**High-voltage servo for helicopter tail rotors**

**Who and why**
- Pilots of 550 to 800 class model helicopters, who buy from model shops' catalogues.
- The gyro corrects the tail all the time. A slow or loose servo lets it wag.

**Performance at 8.4 V**
- 1.23 N m for a moment, 0.3 N m lasting.
- 2,140°/s, or 60° in 0.028 s.
- Commanded travel ±60°. After a fault, the lever must not pass 80° from neutral.
- Free play at the output: 0.6° at most.
- Side load: 82 N on a 15 mm lever, in the plane of the output's end.

**Must fit**
- Standard frame opening, 41 x 20.5 mm. Four 4.2 mm holes for rubber dampers on a 49 x 10 mm pattern.
- At most 30 mm deep below the mounting face, and 21 mm above it without the lever.
- Standard 25-tooth output spline, 5.9 mm across, with an M3 thread in its end.
- Receiver supply of 6.0 to 8.4 V through a standard three-way servo plug at 2.54 mm pitch. Its contacts bear 3 A for good.
- Command pulse of 1,520 µs at neutral, up to 333 Hz.
- Lead of at least 200 mm.

**In the box**
- Two different levers. Between them they offer pushrod radii from 8 to 16 mm, in steps of 4 mm or less.
- Either lever can be set to within 2° of the wanted neutral angle by hand.

**Conditions**
- -20 to +60 °C, with constant vibration and constant small reversals.

**Mass, volume and cost**
- 85 g at most, with lead and levers.
- 2,000 a year.
- Factory cost of €70 at most. Tooling has to pay for itself at this volume.
- Processes and suppliers are open.

# The design

**What the tail asks for**

The lasting load is small: 0.3 N m on a 15 mm lever is a 20 N pushrod. The hard cases are the stall, 1.23 N m with 82 N sideways on the shaft, and the speed. 2,140°/s is 357 rpm at the output. Both have to come out of a body that drops through a 41 x 20.5 mm opening, so I take a case 40 x 20 mm in plan.

**One motor, a narrow window of ratios**

A 17 mm motor is about the largest that leaves walls in a 20 mm case. The one I buy is brushless and 18 mm long, runs free at 25,500 rpm on 7.4 V and stalls at 0.0231 N m and 8.8 A. On 8.4 V it runs free at 28,950 rpm, so the ratio can't exceed 28,950 / 357 = 81. I limit the current to 9 A, which gives 0.0236 N m. If each of four meshes passes 92%, the train passes 72%, and the stall torque needs at least 1.23 / (0.0236 x 0.72) = 72. I settle on 73.3:1.

Three stages would save a gear. With a 32-tooth output gear on a 12-tooth pinion, the other two stages would need 5.24 each. That is a 63-tooth wheel, 18.9 mm in pitch diameter at module 0.3, and it leaves no useful wall in a 20 mm case. So there are four stages: 12:44 and 14:42 at module 0.3, 12:30 at module 0.4 and 12:32 at module 0.5.

Set in a row, these stages would need 8.4 + 8.4 + 8.4 + 11 = 36 mm between motor and output. I fold them instead. The first and third gears turn on one centre pin, 11 mm from the output. The second turns on a short pin directly above the motor, in a small tower that straddles the motor's pinion. Motor and output are then 19.4 mm apart.

**Teeth, pins and bearings at stall**

The last mesh carries 1.23 / 0.008 = 154 N. On a 4 mm face at module 0.5, with a form factor of about 0.3, that is some 250 MPa at the root. Brass would not live with that under constant reversal, so the gears are 16MnCr5, hobbed, case-hardened and ground. Only the motor's pinion, at 13 N, is brass.

The centre pin takes the third gear's two meshes, 154 and 83 N, in the same direction. Treated as a beam held at its ends it sees 390 N mm, or about 500 MPa on 2 mm diameter. A hardened dowel bears that. Both pins are held at both ends.

The output runs in two 6 x 10 x 3 mm ball bearings, 15 mm between centres, with the gear between them. The horn's 82 N acts 6.6 mm above the upper bearing's middle and puts 118 N on it. The gear adds 78 N in the worst direction, 196 N in all against a static rating of 218 N. The lower bearing sees at most 123 N.

A 2 mm hardened pin in the output gear, 5.6 mm from the axis, runs in a curved slot of the top case and stops the shaft at ±70°. At stall it carries 220 N, 1.65 mm from the gear's face: 220 x 1.65 / 0.785 = 460 MPa.

**Play**

Tooth thinning adds up to 0.29° at the output, half of it in the last mesh, so I thin the teeth of the last two meshes least. The gears' 0.008 mm of play on their pins adds 0.15°. That holds only if each bore is honed to 2.013 mm after hardening and after its wheel is pressed on. I send this work out to a honing shop.

**Reading the angle**

A contactless magnetic sensor wouldn't wear, but the cost aim speaks for a 9 mm conductive-plastic potentiometer under the output. A moulded acetal fork, pressed into the shaft, grips the sensor's blade with two sprung prongs. It has no play there and passes hardly any thrust.

**Case and heat**

At 2.2 A the winding, 0.84 ohm, loses 4.1 W. A plastic case would keep that in and would creep at the bearing seats. Die casting needs a costly tool and would still have its seats machined, which 2,000 a year doesn't repay. So the three case pieces are milled from 6061 bar, and the middle one is anodised black outside. In each of the two larger pieces, the bearing seat and both pin seats are cut in one clamping, so the gear centres don't depend on re-clamping.

The motor sits in a 17.05 mm bore of the middle case. Seven grooves 0.5 mm deep along the sides add roughly a third to the wall's area and leave 0.98 mm beside the motor. The ears lie at the bottom of the top case, so the frame's load goes straight into the piece that holds the upper bearing.

**Board and lead**

One 0.8 mm board lies under the motor, whose terminals pass through it. Soft pads in the cover press it onto a ledge, so the solder joints don't carry it, and the pad at the motor end leads the bridge's heat into the cover. The plug bears 3 A, so after 0.2 s at 9 A the controller folds back to 2.2 A, or lower if its temperature sensor asks. The 250 mm lead leaves through a rubber relief trapped between middle case and cover. Its two supply cores pass over the board to their pads, and the signal core rises through a notch in the board's end. Three thin wires with a 35 mm loop join the sensor, so they can be soldered outside the case.

**Horns**

Both horns are moulded in PA6-GF30, one with four arms and one with six. Neither number divides 25, so each next arm shifts the neutral by a fraction of a tooth: 3.6° steps on the cross and 2.4° on the star.

**Putting it together**

Pins and lower bearing go into the middle case from above. Motor, sensor, then the wired board with its relief follow from below. The gears go on in the order first, shim, second, output, third, and are greased. The top case comes down with its bearing, over two lips that centre it, and two M1.6 screws hold it. The cover closes the underside with four M2 x 30 screws that reach through into the top case. For service, six screws open the gears. The motor is soldered to the board, so changing either takes an iron.

**Check against the brief**

The model that follows doesn't yet have the changes that I call for below, and they hold up its release.

- Momentary torque: 1.24 N m on paper with cold copper, with nothing to spare. To be tested. At +60 °C the winding has 0.97 ohm and draws at most 8.7 A, which gives 1.19 N m, a miss that asks for a stronger motor.
- Lasting torque: 0.30 N m on paper at the steady limit of 2.2 A, if each mesh does pass 92%. At 2.1 A the same losses would give 0.29 N m, a miss by a hair. In still air 4.1 W on 6,280 mm² of case, at 10 W/m²K, is a rise of about 65 K with cold copper. At 125 °C copper resists 1.4 times as much, which makes it 65 x 1.4 = 91 K, so at +60 °C the controller must fold back further and 0.3 N m is missed, unless air moves over the case. With that air it is to be tested. A question to the buyer: is 0.3 N m needed at +60 °C without moving air?
- Speed: 2,370°/s free, so 2,140°/s is met on paper up to about 0.13 N m at the output. The time from rest is to be tested, but the rotor's 73 g mm² add about 0.008 s to 60 / 2,370 = 0.025 s, which misses 0.028 s. It needs a slimmer rotor.
- Travel: met, ±60° commanded. Fault limit: met at the stall torque, 70°. A hit on the stop at full speed is to be tested, once pin and teeth are worked out for the rotor's 0.34 J: even spread over the 10° left, that is 1.9 N m.
- Play: 0.44° from teeth and pins, about 0.5° with the bearings. Met on paper at middle sizes, if the honing and the gear centres hold. With pin and bore at their limits, 0.014 mm of play makes about 0.61° in all, too much, so they must be paired by size.
- Side load: met as stated, at 15 mm and in that plane, with 196 of 218 N. With the rod at 7.5 or 10.5 mm a stall pulls with 164 or 117 N and can overload the upper bearing, so those holes are a weak spot, open until the upper bearing is stronger. A linkage ball that stands more than about 2 mm above the horn's arm uses up the margin, so it belongs underneath.
- Opening: met, but the servo goes in tilted, lead first. The strain relief would jam in an opening even a few tenths shorter than 41 mm.
- Hole pattern and damper holes: met, 49 x 10 and 4.2 mm.
- Depth and height: met, 26.5 and 18.6 mm.
- Spline, M3 thread and plug: met. The horn's M3 x 5 screw comes in the box and reaches 3.8 mm into the shaft's thread. The plug's steady current is 2.2 A of the 3 A it bears.
- Supply range and command pulse: provided for on the board. To be tested.
- Lead: met, 250 mm.
- Horn radii: met, 7.5 to 16.5 mm in 3 mm steps. Neutral: met, within 1.8° on the cross and 1.2° on the star.
- Temperature, vibration and small reversals: to be tested. The bearings' 0.006 mm press in aluminium is gone after 0.006 / (10 x 0.000011) = 55 K, so the seats need retaining compound. The track's life has to be asked of its maker.
- Mass: missed. I aimed for 76 g with horns, but the pieces as sized add up to about 84 g, and lead, horns and the horn's screw bring that to about 91 g. The case and the solid output gear are where to look: at least 8 g must come out of them, since the board's components, not yet in the sum, add about 1.3 g. What they then still bear, and the added milling time, have to be worked out.
- Volume: not shown. The moulds are few and small, but the milling, gear and honing shops have yet to confirm 40 sets a week.
- Cost and payback of the tooling: not costed, and to be worked out from quotes before release. The bought motor, bearings and pins, and the case without a casting tool serve it.

Nothing is sealed, and I accept that. The sensor's track will wear, and a tail that loses its angle swings round with the blades turning. So the controller also counts the angle from the motor's Hall sensors, whose steps of 60° are 60 / 73.3 = 0.8° at the output, steers by that count when the track's signal jumps, and refuses the next start. Whether it catches a worn track in time is to be tested.

design.py (build123d, millimetres) builds the pieces and their assembly, and ends with product, the parts list, where each made piece names the folder of its shop programs. Its other words: bodies: what moves as one, the first standing still; joins: how the copies of a body hold; joints: a tree, each at 0 in the pose drawn; flexible: thin and springy; couples: gears, screws, belts and cables; cables: drawn only; order: each copy with the way it comes from, and how far; show: about six seconds of the product at work; beside: lies by the product; part_of: the larger machine; yearly: how many are made in a year; spec: the ratings, loads, sizes and flows of such a product; drives: what moves each axis; tools: tool points with their payload; tolerances: datums, sizes and fits that matter, by piece. Part 1 of 2:

FILE: design.py
"""High-voltage brushless tail servo of standard size, with its lead and two horns.

x runs along the case from the cable end to the motor end, z up. The three case pieces share one origin,
the middle of the servo's underside, so all names that end in _Z are heights above the table.
"""
import math
from collections import namedtuple

from build123d import *


# ---- Case, outside
CASE_L, CASE_W = 40, 20  # goes into the standard servo opening of 41 x 20.5, tilted with its lead first
CORNER = 0.8
COVER_Z, SPLIT_Z, TOP_Z = 2.5, 26.5, 39
EDGE = 0.3  # broken edges and lead-ins
EAR_L, EAR_T, EAR_CORNER, EAR_EDGE, EAR_RUN_OUT = 54, 2.5, 1.6, 0.2, 2.4
MOUNT_X, MOUNT_Y, MOUNT_D, MOUNT_SLOT = 49, 10, 4.2, 2.2  # standard servo hole pattern, for rubber dampers
SIDE_BEVEL, FRONT_BEVEL, REAR_BEVEL = 0.5, 2, 5
FACET_X, FLAT_W = 0, 12  # where the side bevels widen, and what they leave of the top
STEP_D, STEP_Z, BOSS_D, BOSS_Z, BOSS_EDGE = 15.5, 40, 12, 41.2, 0.7
GROOVES, GROOVE_W, GROOVE_PITCH, GROOVE_Z = 7, 1.2, 2.4, 8.2
GROOVE_SIDE, GROOVE_DEEP, GROOVE_BREAK, GROOVE_R = 0.5, 0.85, 12, 1.8
FIN_BEVEL_L, FIN_BEVEL_R = 22, 5  # the fins' upper edges are bevelled along the sides, and the bevels run out round
FOOT_CUT, FOOT_Z, FOOT_R = 4.4, 1.3, 2.1  # corner reliefs for the screw heads
LABEL_L, LABEL_W, LABEL_T, LABEL_R, LABEL_X = 15, 10.4, 0.1, 0.6, 5.8

# ---- Gear train
Gear = namedtuple("Gear", "module teeth shift z face thinned")
PRESSURE_ANGLE = 20
# Teeth are thinned least where it counts most: 0.29 degrees of backlash at the output, and 0.15 more from the play on the pins
FLOAT, SHIM_T = 0.1, 0.1  # end float of each shaft, between faces held to 0.02; the shim is chosen to give it on the centre pin
MOTOR_PINION = Gear(0.3, 12, 0.45, 24.2, 2.5, 0.025)
WHEEL_1 = Gear(0.3, 44, -0.45, 25.3, 1.2, 0.025)
PINION_1 = Gear(0.3, 14, 0.35, WHEEL_1.z + WHEEL_1.face, 1.9, 0.02)
WHEEL_2 = Gear(0.3, 42, -0.35, 26.75, 1.5, 0.02)
PINION_2 = Gear(0.4, 12, 0.35, 32.6, 2.8, 0.01)
PINION_3 = Gear(0.5, 12, 0.35, PINION_1.z + PINION_1.face + FLOAT / 2 + SHIM_T, 4.4, 0.01)
WHEEL_3 = Gear(0.4, 30, -0.35, PINION_3.z + PINION_3.face, 2.5, 0.01)
OUTPUT = Gear(0.5, 32, -0.35, 28.6, 4, 0.01)
OUTPUT_X = -10
CENTRE_X = OUTPUT_X + OUTPUT.module * (OUTPUT.teeth + PINION_3.teeth) / 2
MOTOR_X = CENTRE_X + WHEEL_1.module * (WHEEL_1.teeth + MOTOR_PINION.teeth) / 2
RUN, RING_FIT = 0.03, 0.006  # running play; interference of a bearing's fixed ring and play of its sliding one
PRESS, STUB_PRESS = 0.02, 0.018  # interference a side in acetal, and across the ground stubs
KEY_PRESS = 0.045  # interference a side on the two faces of the coupling's head that turn it without play
BOND = 0.025  # play of a seat that retaining compound fills
PIN_D, CENTRE_PIN_L, SHORT_PIN_L, CENTRE_PIN_Z, SHORT_PIN_Z = 2, 14, 10, 23, 27.3
PIN_M6, PIN_P7, PIN_PLAY = 2.005, 1.99, 0.008  # the middles of 2 m6 and 2 P7, which are 0.008 to 0.024 tight; play in a honed bore
STUB_D, STUB_3_D, GEAR_EDGE = 3.5, 4.5, 0.1  # the pinions' seats in their wheels
BELL_D, BELL_BORE, BELL_WEB = 8.8, 7, 1.6  # hollow hub of the second wheel
DISH_D, DISH_DEPTH = 9, 0.7  # recess in the third wheel
SHIM_D, SHIM_BORE = 3.6, 2.1

# ---- Output shaft
SPLINE = Gear(0.22, 25, 0.7, BOSS_Z, 3.9, 0.02)  # standard 25-tooth servo spline
SPLINE_D, SPLINE_ANGLE, SPLINE_EDGE = 5.9, 30, 0.3
HORN_THREAD, HORN_THREAD_L, HORN_DRILL, HORN_DRILL_L = 3, 5, 2.5, 6.2
Bearing = namedtuple("Bearing", "bore outside width z")
# Two MR106ZZ, rated 218 N at rest. A stall, with its 82 N on the horn in the worst direction, puts 196 N on the upper and 123 N on the lower.
UPPER, LOWER = Bearing(6, 10, 3, 37), Bearing(6, 10, 3, 22)
RING = 0.3  # share of a bearing's section that the inner ring takes
COLLAR_D, NECK_D, RELIEF_H = 7, 5, 0.2
KEY_L, KEY_W, KEY_H = 3.2, 2.6, 2.5  # socket for the sensor coupling; both ways in are right
CHIP_ROOM = 2.5  # the pilot hole runs on past the blind socket and takes the broach's chips
FORK_ROOM_D, FORK_L, FORK_W, FORK_GAP = 4.4, 5, 2.9, 1.5  # the coupling's two prongs, and their room in the journal
FORK_LEAD, FORK_PAD, FORK_GRIP = 0.4, 0.6, 0.1  # with the head pressed in, each prong presses the sensor's blade with 1.5 N: no play; it goes on with 3 N and slides with 1 N
STOP_L, STOP_R, STOP_Z, STOP_DRILL = 6, 5.6, 29.4, 1.8  # a hardened pin, which bears the stall torque
TRAVEL, STOP_ANGLE, STOP_SLOT = 60, 70, 3.2

# ---- Case, inside
ROOM_R, ROOM_Z = 8.7, 33.1  # round the output gear and the second wheel
WAIST_R, ROOF_Z = 7.1, 35.7  # round the centre pin
THRUST_D, PIN_FLOOR = 3.6, 0.2  # bosses at the gears' ends; what the reamer leaves over a seat's floor, where the pin's chamfer lies
SEAT_ROOM, SEAT_DRILL, SEAT_PAST = 0.2, 1.9, 0.6  # the upper pin seats pass the pins' ends, and the drill passes the reamer
SHAFT_HOLE, SHOULDER_D, ENTRY_D = 6.3, 8.8, 11
DECK_Z, DECK_R, LIP_H, LIP_PLAY, LIP_PAST = 25, 7.8, 1, 0.02, 3
TOWER_D, TOWER_Z, TOWER_CUT = 6.4, 30.8, 6.9  # carries the short pin over the motor's pinion
PINION_ROOM_D, PINION_ROOM_Z = 4.9, 26.9
BAY_R, BAY_CENTRE, BAY_X, BAY_CORNER, BAY_Z = 8.35, -9.8, -0.3, 3.2, 21  # the sensor's bay
LEDGE_R, LEDGE_Z, LEDGE_PLAY = 9.2, 4, 0.15  # the board's seat, which also takes the cover's lip
COPPER_ROOM_Z = 5  # keeps the case off the board's tracks and vias
TRAY_R, TRAY_Z, TRAY_LIP = 8.2, 1.5, 0.5

# ---- Screws
CASE_SCREW_X, CASE_SCREW_Y = 35, 15
CASE_SCREW_D, CASE_SCREW_L, CASE_SCREW_HOLE, CASE_SCREW_DRILL = 2, 30, 2.2, 1.6
CASE_THREAD_L, CASE_DRILL_L = 5.6, 6.5
SMALL_D, SMALL_L, SMALL_HOLE, SMALL_DRILL = 1.6, 4, 1.8, 1.25
TOP_SCREW_X, TOP_SCREW_Y, TOP_SCREW_L, TOP_SCREW_Z, TOP_SCREW_BORE = -3, 7.9, 14, 37.2, 3.4
TOP_NOTCH_Z = 38.2  # the counterbores open through the side bevels
TOP_THREAD_L, TOP_DRILL_L = 3.9, 4.5

# ---- Motor, sensor and board
MOTOR_D, MOTOR_L, MOTOR_Z, MOTOR_PLAY = 17, 18, 22.5, 0.05
MOTOR_SHAFT, MOTOR_FLAT = 1.5, 1.3  # the flat drives the pinion, and its end is the pinion's shoulder
MOTOR_SCREW_Y, MOTOR_SCREW_Z, MOTOR_SCREW_BORE, MOTOR_THREAD_L = 6, 24.5, 3.5, 2.6
MAGNET_D, MAGNET_L, AIR_GAP = 9.5, 12, 0.2
PHASE_X, PHASE_PITCH, PHASE_PIN, PHASE_HOLE = -3.4, 4.8, 0.8, 1.1  # terminals, from the motor's axis
HALL_X, HALL_PITCH, HALL_PIN, HALL_HOLE, TERMINAL_L = 6.6, 1.5, 0.4, 0.65, 2.3
POT_D, POT_H, POT_LUG_T, POT_LUG_W, POT_SCREW_Y = 9, 4.5, 1, 3.2, 6.6
POT_BUSH_D, POT_BUSH_L, POT_SHAFT, POT_BLADE, POT_BLADE_L = 5, 0.7, 3, 1.2, 2.4
POT_TAG_Y, POT_TAG_PITCH, POT_TAG_L = -3, 2, 1.5
BOARD_T, BOARD_END, BOARD_NOTCH_X, BOARD_NOTCH_W = 0.8, -16.3, -15.1, 2  # the signal core rises through the notch
BOARD_R, BOARD_Z = LEDGE_R - LEDGE_PLAY, LEDGE_Z - BOARD_T
LEAD_PAD_X, LEAD_PITCH, LEAD_HOLE = -13.7, 2.4, 1
POT_PAD_Y, POT_HOLE = -6.8, 0.65
# Soft pads in the cover press the board onto its ledge: the thermal pad at the motor end, and at the cable end a cushion on each side of the controller
Pad = namedtuple("Pad", "length width thickness corner")
THERMAL_PAD, THERMAL_PAD_X = Pad(11, 14, 1, 2), 6
CUSHION, CUSHION_X, CUSHION_YS = Pad(4.5, 2.5, 2, 1), -8.6, (-4.8, 6.6)

# ---- Lead
LEAD_D, LEAD_Z, WIRE_D = 3.4, 4.4, 0.7
POWER_CORE_D, SIGNAL_CORE_D, CORE_LIFT = 1.3, 0.9, 0.05  # AWG 22 and AWG 28; they pass that far over the board
RELIEF_L, RELIEF_ROOT, RELIEF_TIP, RELIEF_R = 7.2, (7, 6), (5, 5), 1.4
NOTCH, WALL_T, FLANGE_W, FLANGE_T, FLANGE_ROOM, NOTCH_R = 5, 1.3, 7, 1, 9.4, 1.1
NECK_R = 0.6  # leads the neck into its notch
SQUEEZE = 0.2  # the relief's bore is that much under the lead, and its neck over the notch: a fifth of its wall
PLUG_L, PLUG_W, PLUG_T, PLUG_PITCH = 14, 7.9, 2.7, 2.54  # standard three-way servo plug
BOOT_L, BOOT_ROOT, BOOT_TIP, BOOT_R = 14, (7.4, 3.8), (6, 3.8), 1  # moulded over the lead behind the plug
GRIP_X, GRIP_L, GRIP_W, GRIP_DEPTH = -10, 5.5, 3.4, 0.15  # finger hollow in the boot
PLUG_AT, PLUG_TURN = (-57.3, 0.7), -37

# ---- Horns
Horn = namedtuple("Horn", "arms holes reach tip root at turn")
CROSS = Horn(4, 4, 19, 5, 9.6, (17.6, -45.3), -41)
STAR = Horn(6, 3, 15.7, 4.4, 8, (-17.6, -48.6), 17)
HORN_T, HUB_D, HUB_H, HORN_BLEND, HUB_BLEND, DRAFT = 2.6, 8.6, 5.7, 1, 0.6, 1
LINK_HOLE, LINK_R, LINK_PITCH = 1.3, 7.5, 3
SOCKET_L, SOCKET_LEAD, SOCKET_GRIP = 3.5, 0.5, 0.015  # the socket's flanks are that much tight on each tooth
HORN_HOLE, HORN_SEAT_D, HORN_SEAT_L = 3.2, 6, 1  # for the M3 horn screw
HORN_SCREW_L, HORN_SCREW_HEAD_D, HORN_SCREW_HEAD_H = 5, 5.6, 2.4  # reaches 3.8 into the shaft, and so can't meet the thread's end
HORN_SCREW_AT = (0, -25)  # stands on its head beside the servo

UP = (Align.CENTER, Align.CENTER, Align.MIN)
DOWN = (Align.CENTER, Align.CENTER, Align.MAX)
CASE_SCREWS = [(i * CASE_SCREW_X / 2, j * CASE_SCREW_Y / 2) for i, j in ((-1, -1), (1, -1), (1, 1), (-1, 1))]
MOUNTS = [(i * MOUNT_X / 2, j * MOUNT_Y / 2) for i, j in ((-1, -1), (1, -1), (1, 1), (-1, 1))]
TOP_SCREWS = [(TOP_SCREW_X, j * TOP_SCREW_Y) for j in (-1, 1)]
MOTOR_SCREWS = [(MOTOR_X, j * MOTOR_SCREW_Y) for j in (-1, 1)]
POT_SCREWS = [(OUTPUT_X, j * POT_SCREW_Y) for j in (-1, 1)]
GEAR_PINS = [(CENTRE_X, 0), (MOTOR_X, 0)]
PHASE_PADS = [(MOTOR_X + PHASE_X, k * PHASE_PITCH) for k in (-1, 0, 1)]
HALL_PADS = [(MOTOR_X + HALL_X, k * HALL_PITCH) for k in (-2, -1, 0, 1, 2)]
LEAD_PADS = [(LEAD_PAD_X, k * LEAD_PITCH) for k in (-1, 1, 0)]  # ground, supply, signal
POT_PADS = [(OUTPUT_X + k * POT_TAG_PITCH, POT_PAD_Y) for k in (-1, 0, 1)]
PIN_BORE = PIN_M6 + PIN_PLAY
THRUST_ZS = [WHEEL_3.z + WHEEL_3.face - DISH_DEPTH + FLOAT / 2, PINION_2.z + PINION_2.face + FLOAT]
SEAT_ZS = [CENTRE_PIN_Z + CENTRE_PIN_L + SEAT_ROOM, SHORT_PIN_Z + SHORT_PIN_L + SEAT_ROOM]
COLLAR_Z = UPPER.z - FLOAT
FORK_Z = LOWER.z + FLOAT
KEY_Z = FORK_Z + FORK_L
SPLINE_TOP_Z = SPLINE.z + SPLINE.face
STOP_SWEEP = STOP_ANGLE - math.degrees((STOP_SLOT - PIN_D) / 2 / STOP_R)
WALL_X = -CASE_L / 2 + WALL_T


def level(z, x=0, y=0):
    return Plane.XY.shift_origin((x, y, 0)).offset(z)


def polar(r, angle):
    return r * math.cos(angle), r * math.sin(angle)


def tip_d(gear):
    return gear.module * (gear.teeth + 2 + 2 * gear.shift)


def root_d(gear):
    return gear.module * (gear.teeth - 2.5 + 2 * gear.shift)


def cut_corners(length, width, corner):
    """The corners of a rectangle whose own corners are cut at 45 degrees, anticlockwise."""
    x, y = length / 2, width / 2
    half = [(x - corner, -y), (x, corner - y), (x, y - corner), (x - corner, y)]
    return half + [(-a, -b) for a, b in half]


def groove_floor():
    """The corners of the grooves' floor: shallow along the middle of the sides, deeper toward the ends."""
    x, y = CASE_L / 2 - GROOVE_DEEP, CASE_W / 2
    half = [(GROOVE_BREAK, GROOVE_SIDE - y), (x, GROOVE_DEEP - y), (x, y - GROOVE_DEEP), (GROOVE_BREAK, y - GROOVE_SIDE)]
    return half + [(-a, -b) for a, b in half]


def flat_edge():
    """The edge of the top's flat on the +y side, from the cable end to the motor end."""
    y = CASE_W / 2 - SIDE_BEVEL
    return [(FRONT_BEVEL - CASE_L / 2, y), (FACET_X, y), (CASE_L / 2 - REAR_BEVEL, FLAT_W / 2)]


def stadium(radius, x0=-MOTOR_X, x1=MOTOR_X):
    with BuildSketch() as sketch:
        with Locations(((x0 + x1) / 2, 0)):
            SlotCenterToCenter(x1 - x0, 2 * radius)
    return sketch.sketch


def three_rooms(radius):
    """The round rooms about the output, the centre pin and the motor."""
    with BuildSketch() as sketch:
        with Locations((OUTPUT_X, 0), (MOTOR_X, 0)):
            Circle(radius)
        with Locations((CENTRE_X, 0)):
            Circle(WAIST_R)
    return sketch.sketch


def cable_notch():
    """The slot through the end wall, and the room behind it for the strain relief's flange."""
    with BuildSketch() as sketch:
        with Locations((WALL_X, 0)):
            RectangleRounded(FLANGE_ROOM / 2, FLANGE_ROOM, NOTCH_R, align=(Align.MIN, Align.CENTER))
            Rectangle(4 * WALL_T, NOTCH)
    return sketch.sketch


def toothed(gear, angle=PRESSURE_ANGLE, tip=None):
    """Involute teeth with round roots; the first tooth points along +x."""
    alpha, pitch = math.radians(angle), gear.module * gear.teeth / 2
    base, root = pitch * math.cos(alpha), root_d(gear) / 2
    foot, top = max(base, root + gear.module / 4), (tip or tip_d(gear)) / 2
    thick = gear.module * (math.pi / 2 + 2 * gear.shift * math.tan(alpha)) - gear.thinned
    involute = lambda a: math.tan(a) - a
    flank = [(r, thick / (2 * pitch) + involute(alpha) - involute(math.acos(base / r))) for r in (foot, (foot + top) / 2, top)]
    step = 2 * math.pi / gear.teeth
    with BuildSketch() as sketch:
        with BuildLine():
            for middle in (k * step for k in range(gear.teeth)):
                rising, falling = ([polar(r, middle + side * half) for r, half in flank] for side in (-1, 1))
                ThreePointArc(*rising)
                ThreePointArc(rising[2], polar(top, middle), falling[2])
                ThreePointArc(*falling[::-1])
                ThreePointArc(falling[0], polar(root, middle + step / 2), polar(foot, middle + step - flank[0][1]))
        make_face()
    return sketch.sketch


def drilled(d, depth, point=118):
    """What a drill takes out from z = 0 downward: the full diameter to depth, and its point."""
    with BuildPart() as hole:
        with BuildSketch(Plane.XZ):
            Polygon((0, 0), (0, -depth - d / 2 / math.tan(math.radians(point / 2))), (d / 2, -depth), (d / 2, 0), align=None)
        revolve(axis=Axis.Z)
    return hole.part


def lead_in(d, size=EDGE):
    """The chamfer at the mouth of a hole that runs from z = 0 downward."""
    with BuildPart() as cone:
        Cone(d / 2, d / 2 + size, size, align=DOWN)
    return cone.part


def under(z, x=0, y=0):
    """A place on a face that looks down."""
    return Location((x, y, z), (180, 0, 0))


def round_edges(part, z, d):
    """The circular edges of that diameter at that height."""
    return [e for e in part.edges().filter_by(GeomType.CIRCLE) if abs(e.arc_center.Z - z) < 1e-4 and abs(2 * e.radius - d) < 1e-4]


def make_top_case():
    with BuildPart() as case:
        with BuildSketch(level(SPLIT_Z)):
            Polygon(*cut_corners(CASE_L, CASE_W, CORNER), align=None)
        extrude(amount=TOP_Z - SPLIT_Z)
        # bevels and facets: each falls at 45 degrees from an edge of the flat
        rim = [(x, -y) for x, y in flat_edge()] + flat_edge()[::-1]
        for a, b in zip(rim, rim[1:] + rim[:1]):
            along = (Vector(*b) - Vector(*a)).normalized()
            split(bisect_by=Plane((*a, TOP_Z), z_dir=(along.Y, -along.X, 1)), keep=Keep.BOTTOM)
        # ears
        with BuildPart() as ears:
            with BuildSketch(level(SPLIT_Z)):
                Polygon(*cut_corners(EAR_L, CASE_W, EAR_CORNER), align=None)
            extrude(amount=EAR_T)
            chamfer(ears.edges().group_by(Axis.Z)[-1], EAR_EDGE)
            with Locations((0, 0, SPLIT_Z)):
                Box(CASE_L + 2 * EAR_RUN_OUT, CASE_W, EAR_T, align=UP)
            with Locations(*[(x, y, SPLIT_Z + EAR_T) for x, y in MOUNTS]):
                CounterSinkHole(MOUNT_D / 2, MOUNT_D / 2 + EAR_EDGE, counter_sink_angle=90)
            with Locations((0, 0, SPLIT_Z)), GridLocations(EAR_L, MOUNT_Y, 2, 2):
                Box(EAR_L - MOUNT_X, MOUNT_SLOT, EAR_T, align=UP, mode=Mode.SUBTRACT)
        # stepped boss
        for d, z in ((STEP_D, STEP_Z), (BOSS_D, BOSS_Z)):
            with Locations((OUTPUT_X, 0, TOP_Z)):
                Cylinder(d / 2, z - TOP_Z, align=UP)
            chamfer(round_edges(case, z, d), BOSS_EDGE)
        # gear rooms
        extrude(level(SPLIT_Z) * three_rooms(ROOM_R), amount=ROOM_Z - SPLIT_Z, mode=Mode.SUBTRACT)
        with BuildSketch(level(SPLIT_Z)):
            add(stadium(WAIST_R, CENTRE_X))
            SlotArc(CenterArc((OUTPUT_X, 0), STOP_R, 180 - STOP_SWEEP, 2 * STOP_SWEEP), STOP_SLOT)
        extrude(amount=ROOF_Z - SPLIT_Z, mode=Mode.SUBTRACT)
        # thrust bosses and pin seats
        for (x, y), thrust_z, seat_z in zip(GEAR_PINS, THRUST_ZS, SEAT_ZS):
            with Locations((x, y, thrust_z)):
                Cylinder(THRUST_D / 2, ROOF_Z - thrust_z, align=UP)
                Cylinder(PIN_BORE / 2, seat_z - thrust_z, align=UP, mode=Mode.SUBTRACT)
                Cylinder(SEAT_DRILL / 2, seat_z + SEAT_PAST - thrust_z, align=UP, mode=Mode.SUBTRACT)
            with Locations(under(thrust_z, x, y)):
                add(lead_in(PIN_BORE), mode=Mode.SUBTRACT)
        # seat of the upper bearing, with a wide way in and a shoulder that clears the inner ring
        seat_z = UPPER.z + UPPER.width
        with Locations((OUTPUT_X, 0, ROOM_Z)):
            for d, z in ((ENTRY_D, UPPER.z - EDGE), (UPPER.outside - RING_FIT, seat_z), (SHOULDER_D, seat_z + RELIEF_H), (SHAFT_HOLE, BOSS_Z)):
                Cylinder(d / 2, z - ROOM_Z, align=UP, mode=Mode.SUBTRACT)
        with Locations(under(UPPER.z - EDGE, OUTPUT_X)):
            add(lead_in(UPPER.outside - RING_FIT), mode=Mode.SUBTRACT)
        # tapped holes for the case screws
        with Locations(*[under(SPLIT_Z, x, y) for x, y in CASE_SCREWS]):
            add(drilled(CASE_SCREW_DRILL, CASE_DRILL_L), mode=Mode.SUBTRACT)
            Cylinder(CASE_SCREW_D / 2, CASE_THREAD_L, align=DOWN, mode=Mode.SUBTRACT)
        with Locations(*[(x, y, TOP_Z) for x, y in TOP_SCREWS]):
            CounterBoreHole(SMALL_HOLE / 2, TOP_SCREW_BORE / 2, TOP_Z - TOP_SCREW_Z)
        with Locations((TOP_SCREW_X, 0, TOP_NOTCH_Z)), GridLocations(0, CASE_W, 1, 2):
            Box(TOP_SCREW_BORE, CASE_W - 2 * TOP_SCREW_Y, TOP_Z - TOP_NOTCH_Z, align=UP, mode=Mode.SUBTRACT)
    return case.part


def make_middle_case():
    with BuildPart() as case:
        with BuildSketch(level(COVER_Z)):
            Polygon(*cut_corners(CASE_L, CASE_W, CORNER), align=None)
        extrude(amount=SPLIT_Z - COVER_Z)
        # cooling grooves
        with BuildSketch(*[level(GROOVE_Z + k * GROOVE_PITCH) for k in range(GROOVES)]) as floor:
            Polygon(*groove_floor(), align=None)
            fillet([v for v in floor.vertices() if abs(v.X) > GROOVE_BREAK + 1], GROOVE_R)
            core = floor.face()
            Rectangle(EAR_L, EAR_L)
            add(core, mode=Mode.SUBTRACT)
        extrude(amount=GROOVE_W, mode=Mode.SUBTRACT)
        # bevels on the fins
        with BuildPart(mode=Mode.PRIVATE) as bevel:
            with BuildSketch():
                SlotCenterToCenter(FIN_BEVEL_L, 2 * FIN_BEVEL_R)
            extrude(amount=-GROOVE_SIDE, taper=45)
        with Locations(*[(0, 0, GROOVE_Z + k * GROOVE_PITCH) for k in range(GROOVES)]), GridLocations(0, CASE_W + 2 * (FIN_BEVEL_R - GROOVE_SIDE), 1, 2):
            add(bevel.part, mode=Mode.SUBTRACT)
        # two lips that centre the top case
        with BuildPart():
            with Locations((OUTPUT_X, 0, SPLIT_Z), (MOTOR_X, 0, SPLIT_Z)):
                Cylinder(ROOM_R - LIP_PLAY, LIP_H, align=UP)
            chamfer(edges().filter_by(GeomType.CIRCLE).group_by(Axis.Z)[-1], EDGE)
            with Locations(((OUTPUT_X + MOTOR_X) / 2, 0, SPLIT_Z)):
                Box(MOTOR_X - OUTPUT_X - 2 * LIP_PAST, CASE_W, LIP_H, align=UP, mode=Mode.SUBTRACT)
        # gear deck with the centre boss and the tower
        extrude(level(DECK_Z) * three_rooms(DECK_R), amount=SPLIT_Z + LIP_H - DECK_Z, mode=Mode.SUBTRACT)
        with Locations((CENTRE_X, 0, DECK_Z)):
            Cylinder(THRUST_D / 2, WHEEL_1.z - DECK_Z, align=UP)
        with BuildSketch(level(DECK_Z)):
            with Locations((MOTOR_X, 0)):
                Circle(TOWER_D / 2)
            with Locations((CENTRE_X, 0)):
                Circle(TOWER_CUT, mode=Mode.SUBTRACT)
        extrude(amount=TOWER_Z - DECK_Z)
        # from below: the board's seat, the sensor's bay, the motor's bore and the cable notch
        extrude(level(COVER_Z) * stadium(LEDGE_R), amount=LEDGE_Z - COVER_Z, mode=Mode.SUBTRACT)
        extrude(level(COVER_Z) * stadium(BAY_R, BAY_CENTRE), amount=COPPER_ROOM_Z - COVER_Z, mode=Mode.SUBTRACT)
        with BuildSketch(level(COVER_Z)) as bay:
            with Locations((BAY_CENTRE, 0)):
                Circle(BAY_R)
                Rectangle(BAY_X - BAY_CENTRE, 2 * BAY_R, align=(Align.MIN, Align.CENTER))
            fillet(bay.vertices().group_by(Axis.X)[-1], BAY_CORNER)
        extrude(amount=BAY_Z - COVER_Z, mode=Mode.SUBTRACT)
        with Locations((MOTOR_X, 0, COVER_Z)):
            Cylinder((MOTOR_D + MOTOR_PLAY) / 2, MOTOR_Z - COVER_Z, align=UP, mode=Mode.SUBTRACT)
            Cylinder(PINION_ROOM_D / 2, PINION_ROOM_Z - COVER_Z, align=UP, mode=Mode.SUBTRACT)
        with Locations(under(LEDGE_Z, MOTOR_X)):
            add(lead_in(MOTOR_D + MOTOR_PLAY), mode=Mode.SUBTRACT)
        extrude(level(COVER_Z) * cable_notch(), amount=LEAD_Z + NOTCH / 2 - COVER_Z, mode=Mode.SUBTRACT)
        # reamed seats for the pins; the centre pin stands on the floor of its own
        with Locations((CENTRE_X, 0, WHEEL_1.z)):
            CounterBoreHole(SEAT_DRILL / 2, PIN_P7 / 2, WHEEL_1.z - CENTRE_PIN_Z - PIN_FLOOR, WHEEL_1.z - CENTRE_PIN_Z)
        with Locations((MOTOR_X, 0, TOWER_Z)):
            CounterBoreHole(SEAT_DRILL / 2, PIN_P7 / 2, TOWER_Z - SHORT_PIN_Z, TOWER_Z - DECK_Z)
        # seat of the lower bearing, whose shoulder clears the inner ring, and of the sensor's bush
        with Locations((OUTPUT_X, 0, DECK_Z)):
            for d, z in ((LOWER.outside - RING_FIT, LOWER.z), (SHOULDER_D, LOWER.z - RELIEF_H), (POT_BUSH_D, BAY_Z)):
                Cylinder(d / 2, DECK_Z - z, align=DOWN, mode=Mode.SUBTRACT)
            add(lead_in(LOWER.outside - RING_FIT), mode=Mode.SUBTRACT)
        # screw holes
        for places, d in ((CASE_SCREWS, CASE_SCREW_HOLE), (POT_SCREWS, SMALL_D)):
            with Locations(*places):
                Hole(d / 2)
        with Locations(*[(x, y, DECK_Z) for x, y in MOTOR_SCREWS]):
            CounterBoreHole(SMALL_HOLE / 2, MOTOR_SCREW_BORE / 2, DECK_Z - MOTOR_SCREW_Z)
        with Locations(*[(x, y, SPLIT_Z) for x, y in TOP_SCREWS]):
            add(drilled(SMALL_DRILL, TOP_DRILL_L), mode=Mode.SUBTRACT)
            Cylinder(SMALL_D / 2, TOP_THREAD_L, align=DOWN, mode=Mode.SUBTRACT)
    return case.part


def make_bottom_cover():
    with BuildPart() as cover:
        with BuildSketch():
            Polygon(*cut_corners(CASE_L, CASE_W, CORNER), align=None)
        extrude(amount=COVER_Z)
        chamfer(cover.edges().group_by(Axis.Z)[0] + cover.edges().group_by(Axis.Z)[-1], EDGE)
        with BuildSketch():
            with GridLocations(CASE_L, CASE_W, 2, 2):
                RectangleRounded(2 * FOOT_CUT, 2 * FOOT_CUT, FOOT_R)
        extrude(amount=FOOT_Z, mode=Mode.SUBTRACT)
        # lip, tray and cable notch
        extrude(level(COVER_Z) * stadium(LEDGE_R - LEDGE_PLAY), amount=TRAY_LIP)
        chamfer(cover.edges().group_by(Axis.Z)[-1], EDGE)
        extrude(level(TRAY_Z) * stadium(TRAY_R), amount=COVER_Z, mode=Mode.SUBTRACT)
        extrude(level(LEAD_Z - NOTCH / 2) * cable_notch(), amount=COVER_Z, mode=Mode.SUBTRACT)
        with Locations(*CASE_SCREWS):
            Hole(CASE_SCREW_HOLE / 2)
    return cover.part


def output_profile():
    """The output shaft's outside as radius and height over the gear's underside, from the lower journal to the spline's end."""
    foot, low, seat, neck, start, end = (z - OUTPUT.z for z in (LOWER.z, LOWER.z + LOWER.width, COLLAR_Z, UPPER.z + UPPER.width, SPLINE.z, SPLINE_TOP_Z))
    journal, spline = (UPPER.bore - RING_FIT) / 2, SPLINE_D / 2
    return [(0, foot), (journal - EDGE, foot), (journal, foot + EDGE), (journal, low), (COLLAR_D / 2, low), (COLLAR_D / 2, seat), (journal, seat),
            (journal, neck - EDGE), (journal - EDGE, neck), (NECK_D / 2, neck), (NECK_D / 2, start), (spline, start),
            (spline, end - SPLINE_EDGE), (spline - SPLINE_EDGE, end), (0, end)]


def make_output_gear():
    length = SPLINE_TOP_Z - OUTPUT.z
    with BuildPart() as gear:
        extrude(toothed(OUTPUT), amount=OUTPUT.face)
        with BuildSketch(Plane.XZ):
            Polygon(*output_profile(), align=None)
        revolve(axis=Axis.Z)
        with BuildSketch(level(SPLINE.z - OUTPUT.z)):
            Circle(SPLINE_D)
            add(toothed(SPLINE, SPLINE_ANGLE, SPLINE_D + 2 * RUN), mode=Mode.SUBTRACT)
        extrude(amount=SPLINE.face, mode=Mode.SUBTRACT)
        with Locations((0, 0, length)):
            add(drilled(HORN_DRILL, HORN_DRILL_L), mode=Mode.SUBTRACT)
            Cylinder(HORN_THREAD / 2, HORN_THREAD_L, align=DOWN, mode=Mode.SUBTRACT)
            add(lead_in(HORN_THREAD), mode=Mode.SUBTRACT)
        # room and socket of the coupling, and hole of the stop pin
        with Locations(under(LOWER.z - OUTPUT.z)):
            add(drilled(FORK_ROOM_D, KEY_Z - LOWER.z), mode=Mode.SUBTRACT)
            add(drilled(KEY_W, KEY_Z + KEY_H + CHIP_ROOM - LOWER.z), mode=Mode.SUBTRACT)
        with BuildSketch(level(KEY_Z - OUTPUT.z)):
            Rectangle(KEY_L, KEY_W)
        extrude(amount=KEY_H, mode=Mode.SUBTRACT)
        with Locations((-STOP_R, 0, OUTPUT.face)):
            CounterBoreHole(STOP_DRILL / 2, (PIN_M6 + BOND) / 2, OUTPUT.z + OUTPUT.face - STOP_Z)
    return gear.part


def pinion(gear, stub_d, stub_l):
    """Teeth from z = 0 up, and beyond them the stub that is pressed into the wheel."""
    with BuildPart() as part:
        extrude(toothed(gear), amount=gear.face)
        with Locations((0, 0, gear.face)):
            Cylinder(stub_d / 2, stub_l, align=UP)
        chamfer(round_edges(part, gear.face + stub_l, stub_d), GEAR_EDGE)
        Hole(PIN_BORE / 2)
    return part.part


def make_first_pinion():
    return pinion(PINION_1, STUB_D + STUB_PRESS, WHEEL_1.face)


def make_second_pinion():
    return pinion(PINION_2, STUB_D + STUB_PRESS, PINION_2.z - TOWER_Z)


def make_third_pinion():
    return pinion(PINION_3, STUB_3_D + STUB_PRESS, WHEEL_3.face - DISH_DEPTH)


def flatted_shaft(play=0.0):
    with BuildSketch() as sketch:
        Circle((MOTOR_SHAFT + play) / 2)
        split(bisect_by=Plane.YZ.offset(MOTOR_FLAT - (MOTOR_SHAFT - play) / 2), keep=Keep.BOTTOM)
    return sketch.sketch


def make_motor_pinion():  # slides onto the flatted shaft, so that its thin hub carries no hoop stress
    with BuildPart() as part:
        extrude(toothed(MOTOR_PINION), amount=MOTOR_PINION.face)
        extrude(flatted_shaft(BOND), amount=MOTOR_PINION.face, mode=Mode.SUBTRACT)
        with Locations((0, 0, MOTOR_PINION.face)):
            add(lead_in(MOTOR_SHAFT + BOND, GEAR_EDGE), mode=Mode.SUBTRACT)
    return part.part


def make_first_wheel():
    with BuildPart() as wheel:
        extrude(toothed(WHEEL_1), amount=WHEEL_1.face)
        Hole(STUB_D / 2)
    return wheel.part


def make_second_wheel():
    height = PINION_2.z - WHEEL_2.z
    with BuildPart() as wheel:
        extrude(toothed(WHEEL_2), amount=WHEEL_2.face)
        Cylinder(BELL_D / 2, height, align=UP)
        chamfer(round_edges(wheel, height, BELL_D), EDGE)
        Cylinder(BELL_BORE / 2, height - BELL_WEB, align=UP, mode=Mode.SUBTRACT)
        with Locations((0, 0, height)):
            CounterSinkHole(STUB_D / 2, STUB_D / 2 + EDGE, counter_sink_angle=90)
    return wheel.part


def make_third_wheel():
    with BuildPart() as wheel:
        extrude(toothed(WHEEL_3), amount=WHEEL_3.face)
        with Locations((0, 0, WHEEL_3.face)):
            CounterBoreHole(STUB_3_D / 2, DISH_D / 2, DISH_DEPTH)
    return wheel.part


def make_sensor_coupling():
    """A fork: its head is pressed into the output shaft, and its prongs slide on the sensor's blade, which so takes no thrust."""
    head, pad, gap, top = KEY_L / 2 + KEY_PRESS, POT_BLADE / 2 - FORK_GRIP, FORK_GAP / 2, FORK_L + KEY_H
    with BuildPart() as coupling:
        with BuildSketch(Plane.XZ):
            with BuildLine():
                Polyline((0, top), (head - EDGE, top), (head, top - EDGE), (head, FORK_L), (FORK_W / 2, 0), (pad + FORK_LEAD, 0),
                         (pad, 2 * FORK_LEAD), (pad, 2 * FORK_LEAD + FORK_PAD), (gap, 3 * FORK_LEAD + FORK_PAD), (gap, FORK_L - gap))
                RadiusArc((gap, FORK_L - gap), (0, FORK_L), -gap)
                mirror(about=Plane.YZ)
            make_face()
        extrude(amount=KEY_W / 2 + PRESS, both=True)
    return coupling.part


def make_board():
    with BuildPart() as board:
        with BuildSketch():
            add(stadium(BOARD_R))
            split(bisect_by=Plane.YZ.offset(BOARD_END))
            with Locations((BOARD_END, 0)):
                SlotOverall(2 * (BOARD_NOTCH_X - BOARD_END), BOARD_NOTCH_W, mode=Mode.SUBTRACT)
            for places, d in ((PHASE_PADS, PHASE_HOLE), (HALL_PADS, HALL_HOLE), (LEAD_PADS, LEAD_HOLE), (POT_PADS, POT_HOLE)):
                with Locations(*places):
                    Circle(d / 2, mode=Mode.SUBTRACT)
        extrude(amount=BOARD_T)
    return board.part


def soft_pad(size):
    with BuildPart() as pad:
        with BuildSketch():
            RectangleRounded(size.length, size.width, size.corner)
        extrude(amount=size.thickness)
    return pad.part


def make_thermal_pad():  # squeezed 0.3 between the cover and the bridge's transistors
    return soft_pad(THERMAL_PAD)


def make_board_cushion():  # squeezed 0.3 against the bare board, with about 3 N
    return soft_pad(CUSHION)


def make_label():
    with BuildPart() as label:
        with BuildSketch():
            RectangleRounded(LABEL_L, LABEL_W, LABEL_R)
        extrude(amount=LABEL_T)
    return label.part


def make_strain_relief():
    """The origin lies on the lead's axis, in the case's end face."""
    with BuildPart() as relief:
        for x, size in ((0, RELIEF_ROOT), (-RELIEF_L, RELIEF_TIP)):
            with BuildSketch(Plane.YZ.offset(x)):
                RectangleRounded(*size, RELIEF_R)
        loft()
        # neck and flange, trapped between the middle case and the cover
        with BuildSketch(Plane.YZ):
            RectangleRounded(NOTCH + SQUEEZE, NOTCH + SQUEEZE, NECK_R)
        extrude(amount=WALL_T)
        with Locations((WALL_T, 0, 0)):
            Box(FLANGE_T, FLANGE_W, NOTCH + SQUEEZE, align=(Align.MIN, Align.CENTER, Align.CENTER))
        with Locations(Plane.YZ):
            Hole((LEAD_D - SQUEEZE) / 2)
    return relief.part


def horn(size):
    tip_x = size.reach - size.tip / 2
    lean = math.atan2((size.root - size.tip) / 2, tip_x)
    with BuildPart() as part:
        with BuildSketch() as plan:
            with BuildSketch(mode=Mode.PRIVATE) as arm:
                with BuildLine():
                    x, y = tip_x + size.tip / 2 * math.sin(lean), size.tip / 2 * math.cos(lean)
                    root = y + x * math.tan(lean)
                    Polyline((x, y), (0, root), (0, -root), (x, -y))
                    ThreePointArc((x, -y), (size.reach, 0), (x, y))
                make_face()
            with PolarLocations(0, size.arms):
                add(arm.sketch)
            fillet(plan.vertices().sort_by_distance((0, 0, 0))[:size.arms], HORN_BLEND)
        extrude(amount=HORN_T, taper=DRAFT)
        with Locations((0, 0, HORN_T)):
            Cone(HUB_D / 2, HUB_D / 2 - (HUB_H - HORN_T) * math.tan(math.radians(DRAFT)), HUB_H - HORN_T, align=UP)
        fillet(part.edges().group_by(Axis.Z)[-1], EDGE)
        fillet(round_edges(part, HORN_T, HUB_D), HUB_BLEND)
        # socket for the standard 25-tooth servo spline, and its lead-in
        extrude(level(HUB_H) * toothed(SPLINE._replace(thinned=SPLINE.thinned + SOCKET_GRIP), SPLINE_ANGLE, SPLINE_D + 2 * RUN), amount=-SOCKET_L, mode=Mode.SUBTRACT)
        with Locations((0, 0, HUB_H)):
            add(lead_in(root_d(SPLINE) - 2 * RUN, SOCKET_LEAD), mode=Mode.SUBTRACT)
        with Locations(under(0)):
            CounterBoreHole(HORN_HOLE / 2, HORN_SEAT_D / 2, HORN_SEAT_L)
        for k in range(size.holes):
            with PolarLocations(LINK_R + k * LINK_PITCH, size.arms):
                Hole(LINK_HOLE / 2)
    return part.part


def make_cross_horn():
    return horn(CROSS)


def make_star_horn():
    return horn(STAR)


# ---- Bought parts
def make_motor_stator():
    """Can, winding and terminals; the face lies on z = 0."""
    with BuildPart() as stator:
        Cylinder(MOTOR_D / 2, MOTOR_L, align=DOWN)
        chamfer(stator.edges().filter_by(GeomType.CIRCLE), 0.4)
        Cylinder(2, 0.6, align=UP)
        with Locations((0, 0, -MOTOR_L / 2)):
            Cylinder(MAGNET_D / 2 + AIR_GAP, MAGNET_L + FLOAT, mode=Mode.SUBTRACT)
        Hole((MOTOR_SHAFT + RUN) / 2)
        with GridLocations(0, 2 * MOTOR_SCREW_Y, 1, 2):
            Cylinder(SMALL_D / 2, MOTOR_THREAD_L, align=DOWN, mode=Mode.SUBTRACT)
        for places, d in ((PHASE_PADS, PHASE_PIN), (HALL_PADS, HALL_PIN)):
            with Locations(*[(x - MOTOR_X, y, -MOTOR_L) for x, y in places]):
                Cylinder(d / 2, TERMINAL_L, align=DOWN)
    return stator.part


def make_motor_rotor():
    flat = MOTOR_PINION.z - MOTOR_Z
    with BuildPart() as rotor:
        with Locations((0, 0, flat)):
            Cylinder(MOTOR_SHAFT / 2, flat + MOTOR_L, align=DOWN)
        extrude(level(flat) * flatted_shaft(), amount=MOTOR_PINION.face)
        chamfer(rotor.edges().group_by(Axis.Z)[-1], GEAR_EDGE)
        with Locations((0, 0, -MOTOR_L / 2)):
            Cylinder(MAGNET_D / 2, MAGNET_L)
    return rotor.part


def make_potentiometer_body():
    """Body, fixing lugs, bush and solder tags; the face lies on z = 0."""
    with BuildPart() as body:
        Cylinder(POT_D / 2, POT_H, align=DOWN)
        with BuildSketch():
            SlotCenterToCenter(2 * POT_SCREW_Y, POT_LUG_W, rotation=90)
            with GridLocations(0, 2 * POT_SCREW_Y, 1, 2):
                Circle(SMALL_HOLE / 2, mode=Mode.SUBTRACT)
        extrude(amount=-POT_LUG_T)
        Cylinder((POT_BUSH_D - RUN) / 2, POT_BUSH_L, align=UP)
        chamfer(body.edges().group_by(Axis.Z)[-1], EDGE)
        with Locations((0, 0, 1 - POT_H)):
            Cylinder((POT_SHAFT + RUN) / 2, POT_H + POT_BUSH_L, align=UP, mode=Mode.SUBTRACT)
            Cylinder(3.7, 1.5, align=UP, mode=Mode.SUBTRACT)
        with Locations((0, POT_TAG_Y, -POT_H)):
            with GridLocations(POT_TAG_PITCH, 0, 3, 1):
                Box(1, 0.3, POT_TAG_L, align=DOWN)
    return body.part


def make_potentiometer_shaft():
    foot = 1 - POT_H + RUN
    with BuildPart() as shaft:
        with Locations((0, 0, foot)):
            Cylinder(3.5, 1.5 - 2 * RUN, align=UP)
            Cylinder(POT_SHAFT / 2, POT_BUSH_L - foot, align=UP)
        with BuildSketch(level(POT_BUSH_L)):
            Circle(POT_SHAFT / 2)
            Rectangle(POT_BLADE, 2 * POT_SHAFT, mode=Mode.INTERSECT)
        extrude(amount=POT_BLADE_L)
        chamfer(shaft.edges().group_by(Axis.Z)[-1].filter_by(GeomType.LINE), EDGE)
    return shaft.part


def ring(outside, bore, width):
    with BuildPart() as part:
        Cylinder(outside / 2, width, align=UP)
        Hole(bore / 2)
    return part.part


def make_inner_ring(size):
    return ring(size.bore + RING * (size.outside - size.bore), size.bore, size.width)


def make_outer_ring(size):
    """Balls and shields are drawn as part of it"""
    return ring(size.outside, size.bore + RING * (size.outside - size.bore) + 2 * RUN, size.width)


def make_shim():
    return ring(SHIM_D, SHIM_BORE, SHIM_T)


def make_pin(d, length):
    with BuildPart() as pin:
        Cylinder(d / 2, length, align=UP)
        chamfer(pin.edges().filter_by(GeomType.CIRCLE), d / 10)
    return pin.part


def make_pan_screw(d, length, head_d, head_h):
    with BuildPart() as screw:
        Cylinder(head_d / 2, head_h, align=UP)
        fillet(screw.edges().sort_by(Axis.Z)[-1], head_h / 2)
        Cylinder(d / 2, length, align=DOWN)
        chamfer(screw.edges().sort_by(Axis.Z)[0], d / 8)
        with BuildSketch(level(head_h)):
            Rectangle(d, d / 4)
            Rectangle(d / 4, d)
        extrude(amount=-0.6 * head_h, mode=Mode.SUBTRACT)
    return screw.part


def make_top_screw():
    with BuildPart() as screw:
        Cylinder(1.5, SMALL_D, align=UP)
        chamfer(screw.edges().sort_by(Axis.Z)[-1], SMALL_D / 10)
        Cylinder(SMALL_D / 2, TOP_SCREW_L, align=DOWN)
        chamfer(screw.edges().sort_by(Axis.Z)[0], SMALL_D / 8)
        with BuildSketch(level(SMALL_D)):
            RegularPolygon(0.75, 6, major_radius=False)
        extrude(amount=-0.9, mode=Mode.SUBTRACT)
    return screw.part


def make_plug():
    """The boot ends at x = 0, the three sockets open toward +x; two bevelled edges key it."""
    with BuildPart() as plug:
        Box(PLUG_L, PLUG_W, PLUG_T, align=(Align.MIN, Align.CENTER, Align.MIN))
        chamfer(plug.edges().filter_by(Axis.X).group_by(Axis.Z)[0], 0.6)
        with Locations((PLUG_L, 0, PLUG_T / 2)):
            with GridLocations(0, PLUG_PITCH, 1, 3):
                Box(PLUG_L / 2, 1, 1, align=(Align.MAX, Align.CENTER, Align.CENTER), mode=Mode.SUBTRACT)
        for x, size in ((0, BOOT_ROOT), (-BOOT_L, BOOT_TIP)):
            with BuildSketch(Plane.YZ.offset(x)), Locations((0, size[1] / 2)):
                RectangleRounded(*size, BOOT_R)
        loft()
        with BuildSketch(level(BOOT_TIP[1], GRIP_X)):
            RectangleRounded(GRIP_L, GRIP_W, BOOT_R)
        extrude(amount=-GRIP_DEPTH, mode=Mode.SUBTRACT)
    return plug.part


def meshed(gear):
    """The turn that puts a tooth gap toward the cable end."""
    return 180 / gear.teeth

if __name__ == "__main__":
    small_screw, case_screw, top_screw = make_pan_screw(SMALL_D, SMALL_L, 3.2, 1.3), make_pan_screw(CASE_SCREW_D, CASE_SCREW_L, 3.5, 1.3), make_top_screw()
    cushion = make_board_cushion()
    assembly = Compound(children=[
        Location() * make_middle_case(),  # Middle case-1
        Location() * make_top_case(),  # Top case-1
        Location() * make_bottom_cover(),  # Bottom cover-1
        Location((LABEL_X, 0, TOP_Z)) * make_label(),  # Label-1
        Location((MOTOR_X, 0, MOTOR_Z)) * make_motor_stator(),  # Motor stator-1
        Location((MOTOR_X, 0, MOTOR_Z), -meshed(MOTOR_PINION)) * make_motor_rotor(),  # Motor rotor-1
        under(MOTOR_PINION.z + MOTOR_PINION.face, MOTOR_X) * Rot(Z=meshed(MOTOR_PINION)) * make_motor_pinion(),  # Motor pinion-1
        Location((CENTRE_X, 0, WHEEL_1.z)) * make_first_wheel(),  # First wheel-1
        under(PINION_1.z + PINION_1.face, CENTRE_X) * make_first_pinion(),  # First pinion-1
        Location((MOTOR_X, 0, WHEEL_2.z), meshed(WHEEL_2)) * make_second_wheel(),  # Second wheel-1
        under(PINION_2.z + PINION_2.face, MOTOR_X) * Rot(Z=meshed(PINION_2)) * make_second_pinion(),  # Second pinion-1
        Location((CENTRE_X, 0, WHEEL_3.z)) * make_third_wheel(),  # Third wheel-1
        Location((CENTRE_X, 0, PINION_3.z), meshed(PINION_3)) * make_third_pinion(),  # Third pinion-1
        Location((OUTPUT_X, 0, OUTPUT.z)) * make_output_gear(),  # Output gear-1
        Location((OUTPUT_X - STOP_R, 0, STOP_Z)) * make_pin(PIN_M6, STOP_L),  # Stop pin-1
        Location((CENTRE_X, 0, CENTRE_PIN_Z)) * make_pin(PIN_M6, CENTRE_PIN_L),  # Centre pin-1
        Location((MOTOR_X, 0, SHORT_PIN_Z)) * make_pin(PIN_M6, SHORT_PIN_L),  # Short pin-1
        Location((CENTRE_X, 0, PINION_3.z - SHIM_T)) * make_shim(),  # Shim-1
        Location((OUTPUT_X, 0, LOWER.z)) * make_inner_ring(LOWER),  # Lower bearing inner ring-1
        Location((OUTPUT_X, 0, LOWER.z)) * make_outer_ring(LOWER),  # Lower bearing outer ring-1
        Location((OUTPUT_X, 0, UPPER.z)) * make_inner_ring(UPPER),  # Upper bearing inner ring-1
        Location((OUTPUT_X, 0, UPPER.z)) * make_outer_ring(UPPER),  # Upper bearing outer ring-1
        Location((OUTPUT_X, 0, FORK_Z)) * make_sensor_coupling(),  # Sensor coupling-1
        Location((OUTPUT_X, 0, BAY_Z)) * make_potentiometer_body(),  # Potentiometer body-1
        Location((OUTPUT_X, 0, BAY_Z)) * make_potentiometer_shaft(),  # Potentiometer shaft-1
        Location((0, 0, BOARD_Z)) * make_board(),  # Driver board-1
        Location((THERMAL_PAD_X, 0, TRAY_Z)) * make_thermal_pad(),  # Thermal pad-1
        *[Location((CUSHION_X, y, TRAY_Z)) * cushion for y in CUSHION_YS],  # Board cushion
        Location((-CASE_L / 2, 0, LEAD_Z)) * make_strain_relief(),  # Strain relief-1
        *[Location((x, y, MOTOR_SCREW_Z)) * small_screw for x, y in MOTOR_SCREWS],  # Motor screw, thread lock
        *[under(BAY_Z - POT_LUG_T, x, y) * small_screw for x, y in POT_SCREWS],  # Sensor screw, thread lock
        *[Location((x, y, TOP_SCREW_Z)) * top_screw for x, y in TOP_SCREWS],  # Top screw, thread lock
        *[under(FOOT_Z, x, y) * case_screw for x, y in CASE_SCREWS],  # Case screw, thread lock
        Location((*PLUG_AT, 0), PLUG_TURN) * make_plug(),  # Plug-1
        Location((*CROSS.at, 0), CROSS.turn) * make_cross_horn(),  # Cross horn-1
        Location((*STAR.at, 0), STAR.turn) * make_star_horn(),  # Star horn-1
        under(HORN_SCREW_HEAD_H, *HORN_SCREW_AT) * make_pan_screw(HORN_THREAD, HORN_SCREW_L, HORN_SCREW_HEAD_D, HORN_SCREW_HEAD_H),  # Horn screw-1
    ])

ALLOY, GEAR_STEEL = "aluminium 6061-T6", "case-hardening steel 16MnCr5"
MOTOR = "brushless coreless motor 17 x 18 with Hall sensors, shaft 1.5 with a flat, 7.4 V, 25500 rpm, stall 0.0231 N m at 8.8 A"
POT = "servo potentiometer 9 mm, 5k linear, conductive plastic, 220 degrees, shaft 3 with a blade of 1.2"
BEARING = "ball bearing MR106ZZ 6 x 10 x 3"
STAGES = [("third gear", "output", "Third pinion-1", "Output gear-1", PINION_3, OUTPUT),
          ("second gear", "third gear", "Second pinion-1", "Third wheel-1", PINION_2, WHEEL_3),
          ("first gear", "second gear", "First pinion-1", "Second wheel-1", PINION_1, WHEEL_2),
          ("motor", "first gear", "Motor pinion-1", "First wheel-1", MOTOR_PINION, WHEEL_1)]
PLUG_WAY = (*polar(1, math.radians(PLUG_TURN)), 0)
LEAD_WAY = [((WALL_X + FLANGE_T, 0, LEAD_Z), (-1, 0, 0)), ((-CASE_L / 2 - RELIEF_L, 0, LEAD_Z), (-1, 0, 0)), ((-37, 8.5, 4), (-0.6, 0.8, -0.1)),
            ((-49, 19.5, 2), (-1, 0.4, 0)), ((-66, 26, 1.8), (-1, 0.4, 0)), ((-88, 31, 1.8), (-1, -0.1, 0)), ((-101, 18, 1.8), (0, -1, 0)),
            ((-87, 6, 2.5), (1, 0, 0.1)), ((-68, 5, 5.7), (1, -0.5, 0)), ((-56, -6, 5), (1, -0.4, 0)), ((-48.5, 1, 4.6), (0, 1, -0.1)),
            ((-54, 13, 2), (-0.8, 0.6, 0)), ((-68, 21, 1.8), (-1, 0.4, 0)), ((-84, 20, 1.8), (-0.3, -1, 0)),
            ((PLUG_AT[0] - BOOT_L * PLUG_WAY[0], PLUG_AT[1] - BOOT_L * PLUG_WAY[1], BOOT_TIP[1] / 2), PLUG_WAY)]
# The sensor's wires, as shift along x, y, z and heading. Their loop of 35 mm lets the board be soldered outside the case
WIRE_WAY = [(0, POT_TAG_Y, BAY_Z - POT_H - POT_TAG_L, (0, -1)), (-0.3, -0.5, 12.5, (1, 0)), (-1.5, 3.6, 12.5, (1, 0)), (-1.8, 6, 10.1, (0, -1)),
            (-1.8, 3.6, 7.7, (-1, 0)), (-0.2, -4.2, 7.2, (-1, -0.1)), (0, POT_PAD_Y, LEDGE_Z, (0, -1))]
POWER_CORE_Z = LEDGE_Z + CORE_LIFT + POWER_CORE_D / 2
SIGNAL_CORE_Z = LEDGE_Z + CORE_LIFT + SIGNAL_CORE_D / 2
# Ground and supply lie uppermost in the lead and fan out level over the board; the signal core lies under them and rises between them
CORES = [(POWER_CORE_D, colour, [((WALL_X + FLANGE_T, side * POWER_CORE_D / 2, POWER_CORE_Z), (1, 0, 0)), ((*pad, POWER_CORE_Z), (1, side, 0))])
         for colour, side, pad in (("black plastic", -1, LEAD_PADS[0]), ("red plastic", 1, LEAD_PADS[1]))]
CORES += [(SIGNAL_CORE_D, "white plastic", [((WALL_X + FLANGE_T, 0, POWER_CORE_Z - SIGNAL_CORE_D), (1, 0, 0)),
                                            ((BOARD_NOTCH_X, 0, SIGNAL_CORE_Z), (1, 0, 0.1)), ((*LEAD_PADS[2], SIGNAL_CORE_Z), (1, 0, -0.1))])]
SHOULDER_R, THRUST_R, COLLAR_R, JOURNAL_R = (SHOULDER_D + UPPER.outside) / 4, (THRUST_D + PIN_D) / 4, (COLLAR_D + UPPER.bore) / 4, (UPPER.bore - RING_FIT) / 2
ABOVE, BELOW = {"from": [0, 0, 1], "travel": 30}, {"from": [0, 0, -1], "travel": 35}


def thread(male, d, pitch, start, end):
    return {"male": male, "d": d, "pitch": pitch, "from": list(start), "to": list(end)}


def held(x, z):
    """A face that sets a shaft's end float."""
    return {"at": [x, 0, z], "place": 0.02}


def copies(name, count):
    return [f"{name}-{k + 1}" for k in range(count)]


product = {
    "name": "High-voltage brushless tail servo, standard size",
    "yearly": 2000,
    "pieces": {
        "Top case": {"folder": "top_case", "material": ALLOY, "finish": "aluminium"},
        "Middle case": {"folder": "middle_case", "material": ALLOY, "finish": "black anodised", "inside": "aluminium"},
        "Bottom cover": {"folder": "bottom_cover", "material": ALLOY, "finish": "aluminium"},
        "Output gear": {"folder": "output_gear", "material": GEAR_STEEL, "finish": "#c8a552 nickel"},
        "First wheel": {"folder": "first_wheel", "material": GEAR_STEEL, "finish": "steel"},
        "Second wheel": {"folder": "second_wheel", "material": GEAR_STEEL, "finish": "steel"},
        "Third wheel": {"folder": "third_wheel", "material": GEAR_STEEL, "finish": "steel"},
        "First pinion": {"folder": "first_pinion", "material": GEAR_STEEL, "finish": "steel"},
        "Second pinion": {"folder": "second_pinion", "material": GEAR_STEEL, "finish": "steel"},
        "Third pinion": {"folder": "third_pinion", "material": GEAR_STEEL, "finish": "steel"},
        "Motor pinion": {"folder": "motor_pinion", "material": "brass C360", "finish": "brass"},
        "Sensor coupling": {"folder": "sensor_coupling", "material": "acetal (POM)", "finish": "white plastic", "flexible": True},  # its prongs, 0.8 thick, are springs
        "Driver board": {"folder": "driver_board", "material": "FR4", "finish": "green plastic"},
        "Thermal pad": {"folder": "thermal_pad", "material": "silicone", "finish": "#8fa5c8 rubber"},
        "Board cushion": {"folder": "board_cushion", "material": "silicone", "finish": "#8fa5c8 rubber"},
        "Strain relief": {"folder": "strain_relief", "material": "rubber NBR", "finish": "black rubber"},
        "Label": {"folder": "label", "material": "PET", "finish": "black plastic"},
        "Cross horn": {"folder": "cross_horn", "material": "PA6-GF30", "finish": "black plastic"},
        "Star horn": {"folder": "star_horn", "material": "PA6-GF30", "finish": "black plastic"},
        "Motor stator": {"bought": MOTOR, "material": "steel", "finish": "nickel", "grams": 13,
                         "threads": [thread(False, SMALL_D, 0.35, (0, y, 0), (0, y, -MOTOR_THREAD_L)) for _, y in MOTOR_SCREWS]},
        "Motor rotor": {"bought": MOTOR, "material": "steel", "finish": "steel", "grams": 6.5},
        "Potentiometer body": {"bought": POT, "material": "PBT-GF30", "finish": "#27465c plastic", "grams": 0.8},
        "Potentiometer shaft": {"bought": POT, "material": "stainless steel", "finish": "steel", "grams": 0.3},
        **{f"{place} bearing {name} ring": {"bought": BEARING, "material": "bearing steel 100Cr6", "finish": "steel", "grams": grams}
           for place in ("Upper", "Lower") for name, grams in (("inner", 0.25), ("outer", 0.5))},
        "Centre pin": {"bought": "hardened dowel pin 2 m6 x 14, steel, ISO 8734", "material": "hardened steel, 60 HRC", "finish": "ground steel", "grams": 0.34},
        "Short pin": {"bought": "hardened dowel pin 2 m6 x 10, steel, ISO 8734", "material": "hardened steel, 60 HRC", "finish": "ground steel", "grams": 0.25},
        "Stop pin": {"bought": "hardened dowel pin 2 m6 x 6, steel, ISO 8734", "material": "hardened steel, 60 HRC", "finish": "ground steel", "grams": 0.15},
        "Shim": {"bought": "thrust washer 2.1 x 3.6 x 0.1", "material": "phosphor bronze", "finish": "bronze", "grams": 0.006},
        "Motor screw, thread lock": {"bought": "ISO7045 M1.6x4"},
        "Sensor screw, thread lock": {"bought": "ISO7045 M1.6x4"},
        "Top screw, thread lock": {"bought": "ISO4762 M1.6x14", "finish": "blackened steel"},
        "Horn screw": {"bought": "ISO7045 M3x5"},
        "Case screw, thread lock": {"bought": "pan head screw JIS B1111 M2 x 30, cross recess, head 3.5", "material": "steel", "finish": "zinc steel", "grams": 0.75,
                                    "threads": [thread(True, CASE_SCREW_D, 0.4, (0, 0, 0), (0, 0, -CASE_SCREW_L))]},
        "Plug": {"bought": "servo plug, 3 sockets at 2.54 mm, on a 250 mm lead with AWG 22 supply cores", "material": "PA6", "finish": "black plastic", "grams": 0.7},  # the plug and its boot; the lead's 4 g are not counted
    },
    "bodies": {
        "case": ["Middle case-1"],
        "output": ["Output gear-1", "Stop pin-1", "Sensor coupling-1", "Potentiometer shaft-1", "Upper bearing inner ring-1", "Lower bearing inner ring-1"],
        "third gear": ["Third wheel-1", "Third pinion-1"],
        "second gear": ["Second wheel-1", "Second pinion-1"],
        "first gear": ["First wheel-1", "First pinion-1"],
        "rotor": ["Motor rotor-1", "Motor pinion-1"],
    },
    "joins": [
        ["Motor pinion-1", "Motor rotor-1", "glue"],  # retaining compound; the flat carries the torque
        ["First wheel-1", "First pinion-1", "press"],
        ["Second wheel-1", "Second pinion-1", "press"],
        ["Third wheel-1", "Third pinion-1", "press"],
        ["Stop pin-1", "Output gear-1", "glue"],  # retaining compound; the pin is also shut in between its shoulder and the slot's roof
        ["Sensor coupling-1", "Output gear-1", "press"],
        ["Potentiometer shaft-1", "Sensor coupling-1", "clamp"],
        ["Lower bearing outer ring-1", "Middle case-1", "press"],
        ["Upper bearing outer ring-1", "Top case-1", "press"],
        ["Centre pin-1", "Middle case-1", "press"],
        ["Short pin-1", "Middle case-1", "press"],
        ["Driver board-1", "Motor stator-1", "solder"],  # the wires' solder joints and the adhesive over them are not drawn
        ["Label-1", "Top case-1", "glue"],  # self-adhesive
        ["Thermal pad-1", "Bottom cover-1", "glue"],  # self-adhesive
        *[[cushion, "Bottom cover-1", "glue"] for cushion in copies("Board cushion", 2)],  # self-adhesive
    ],
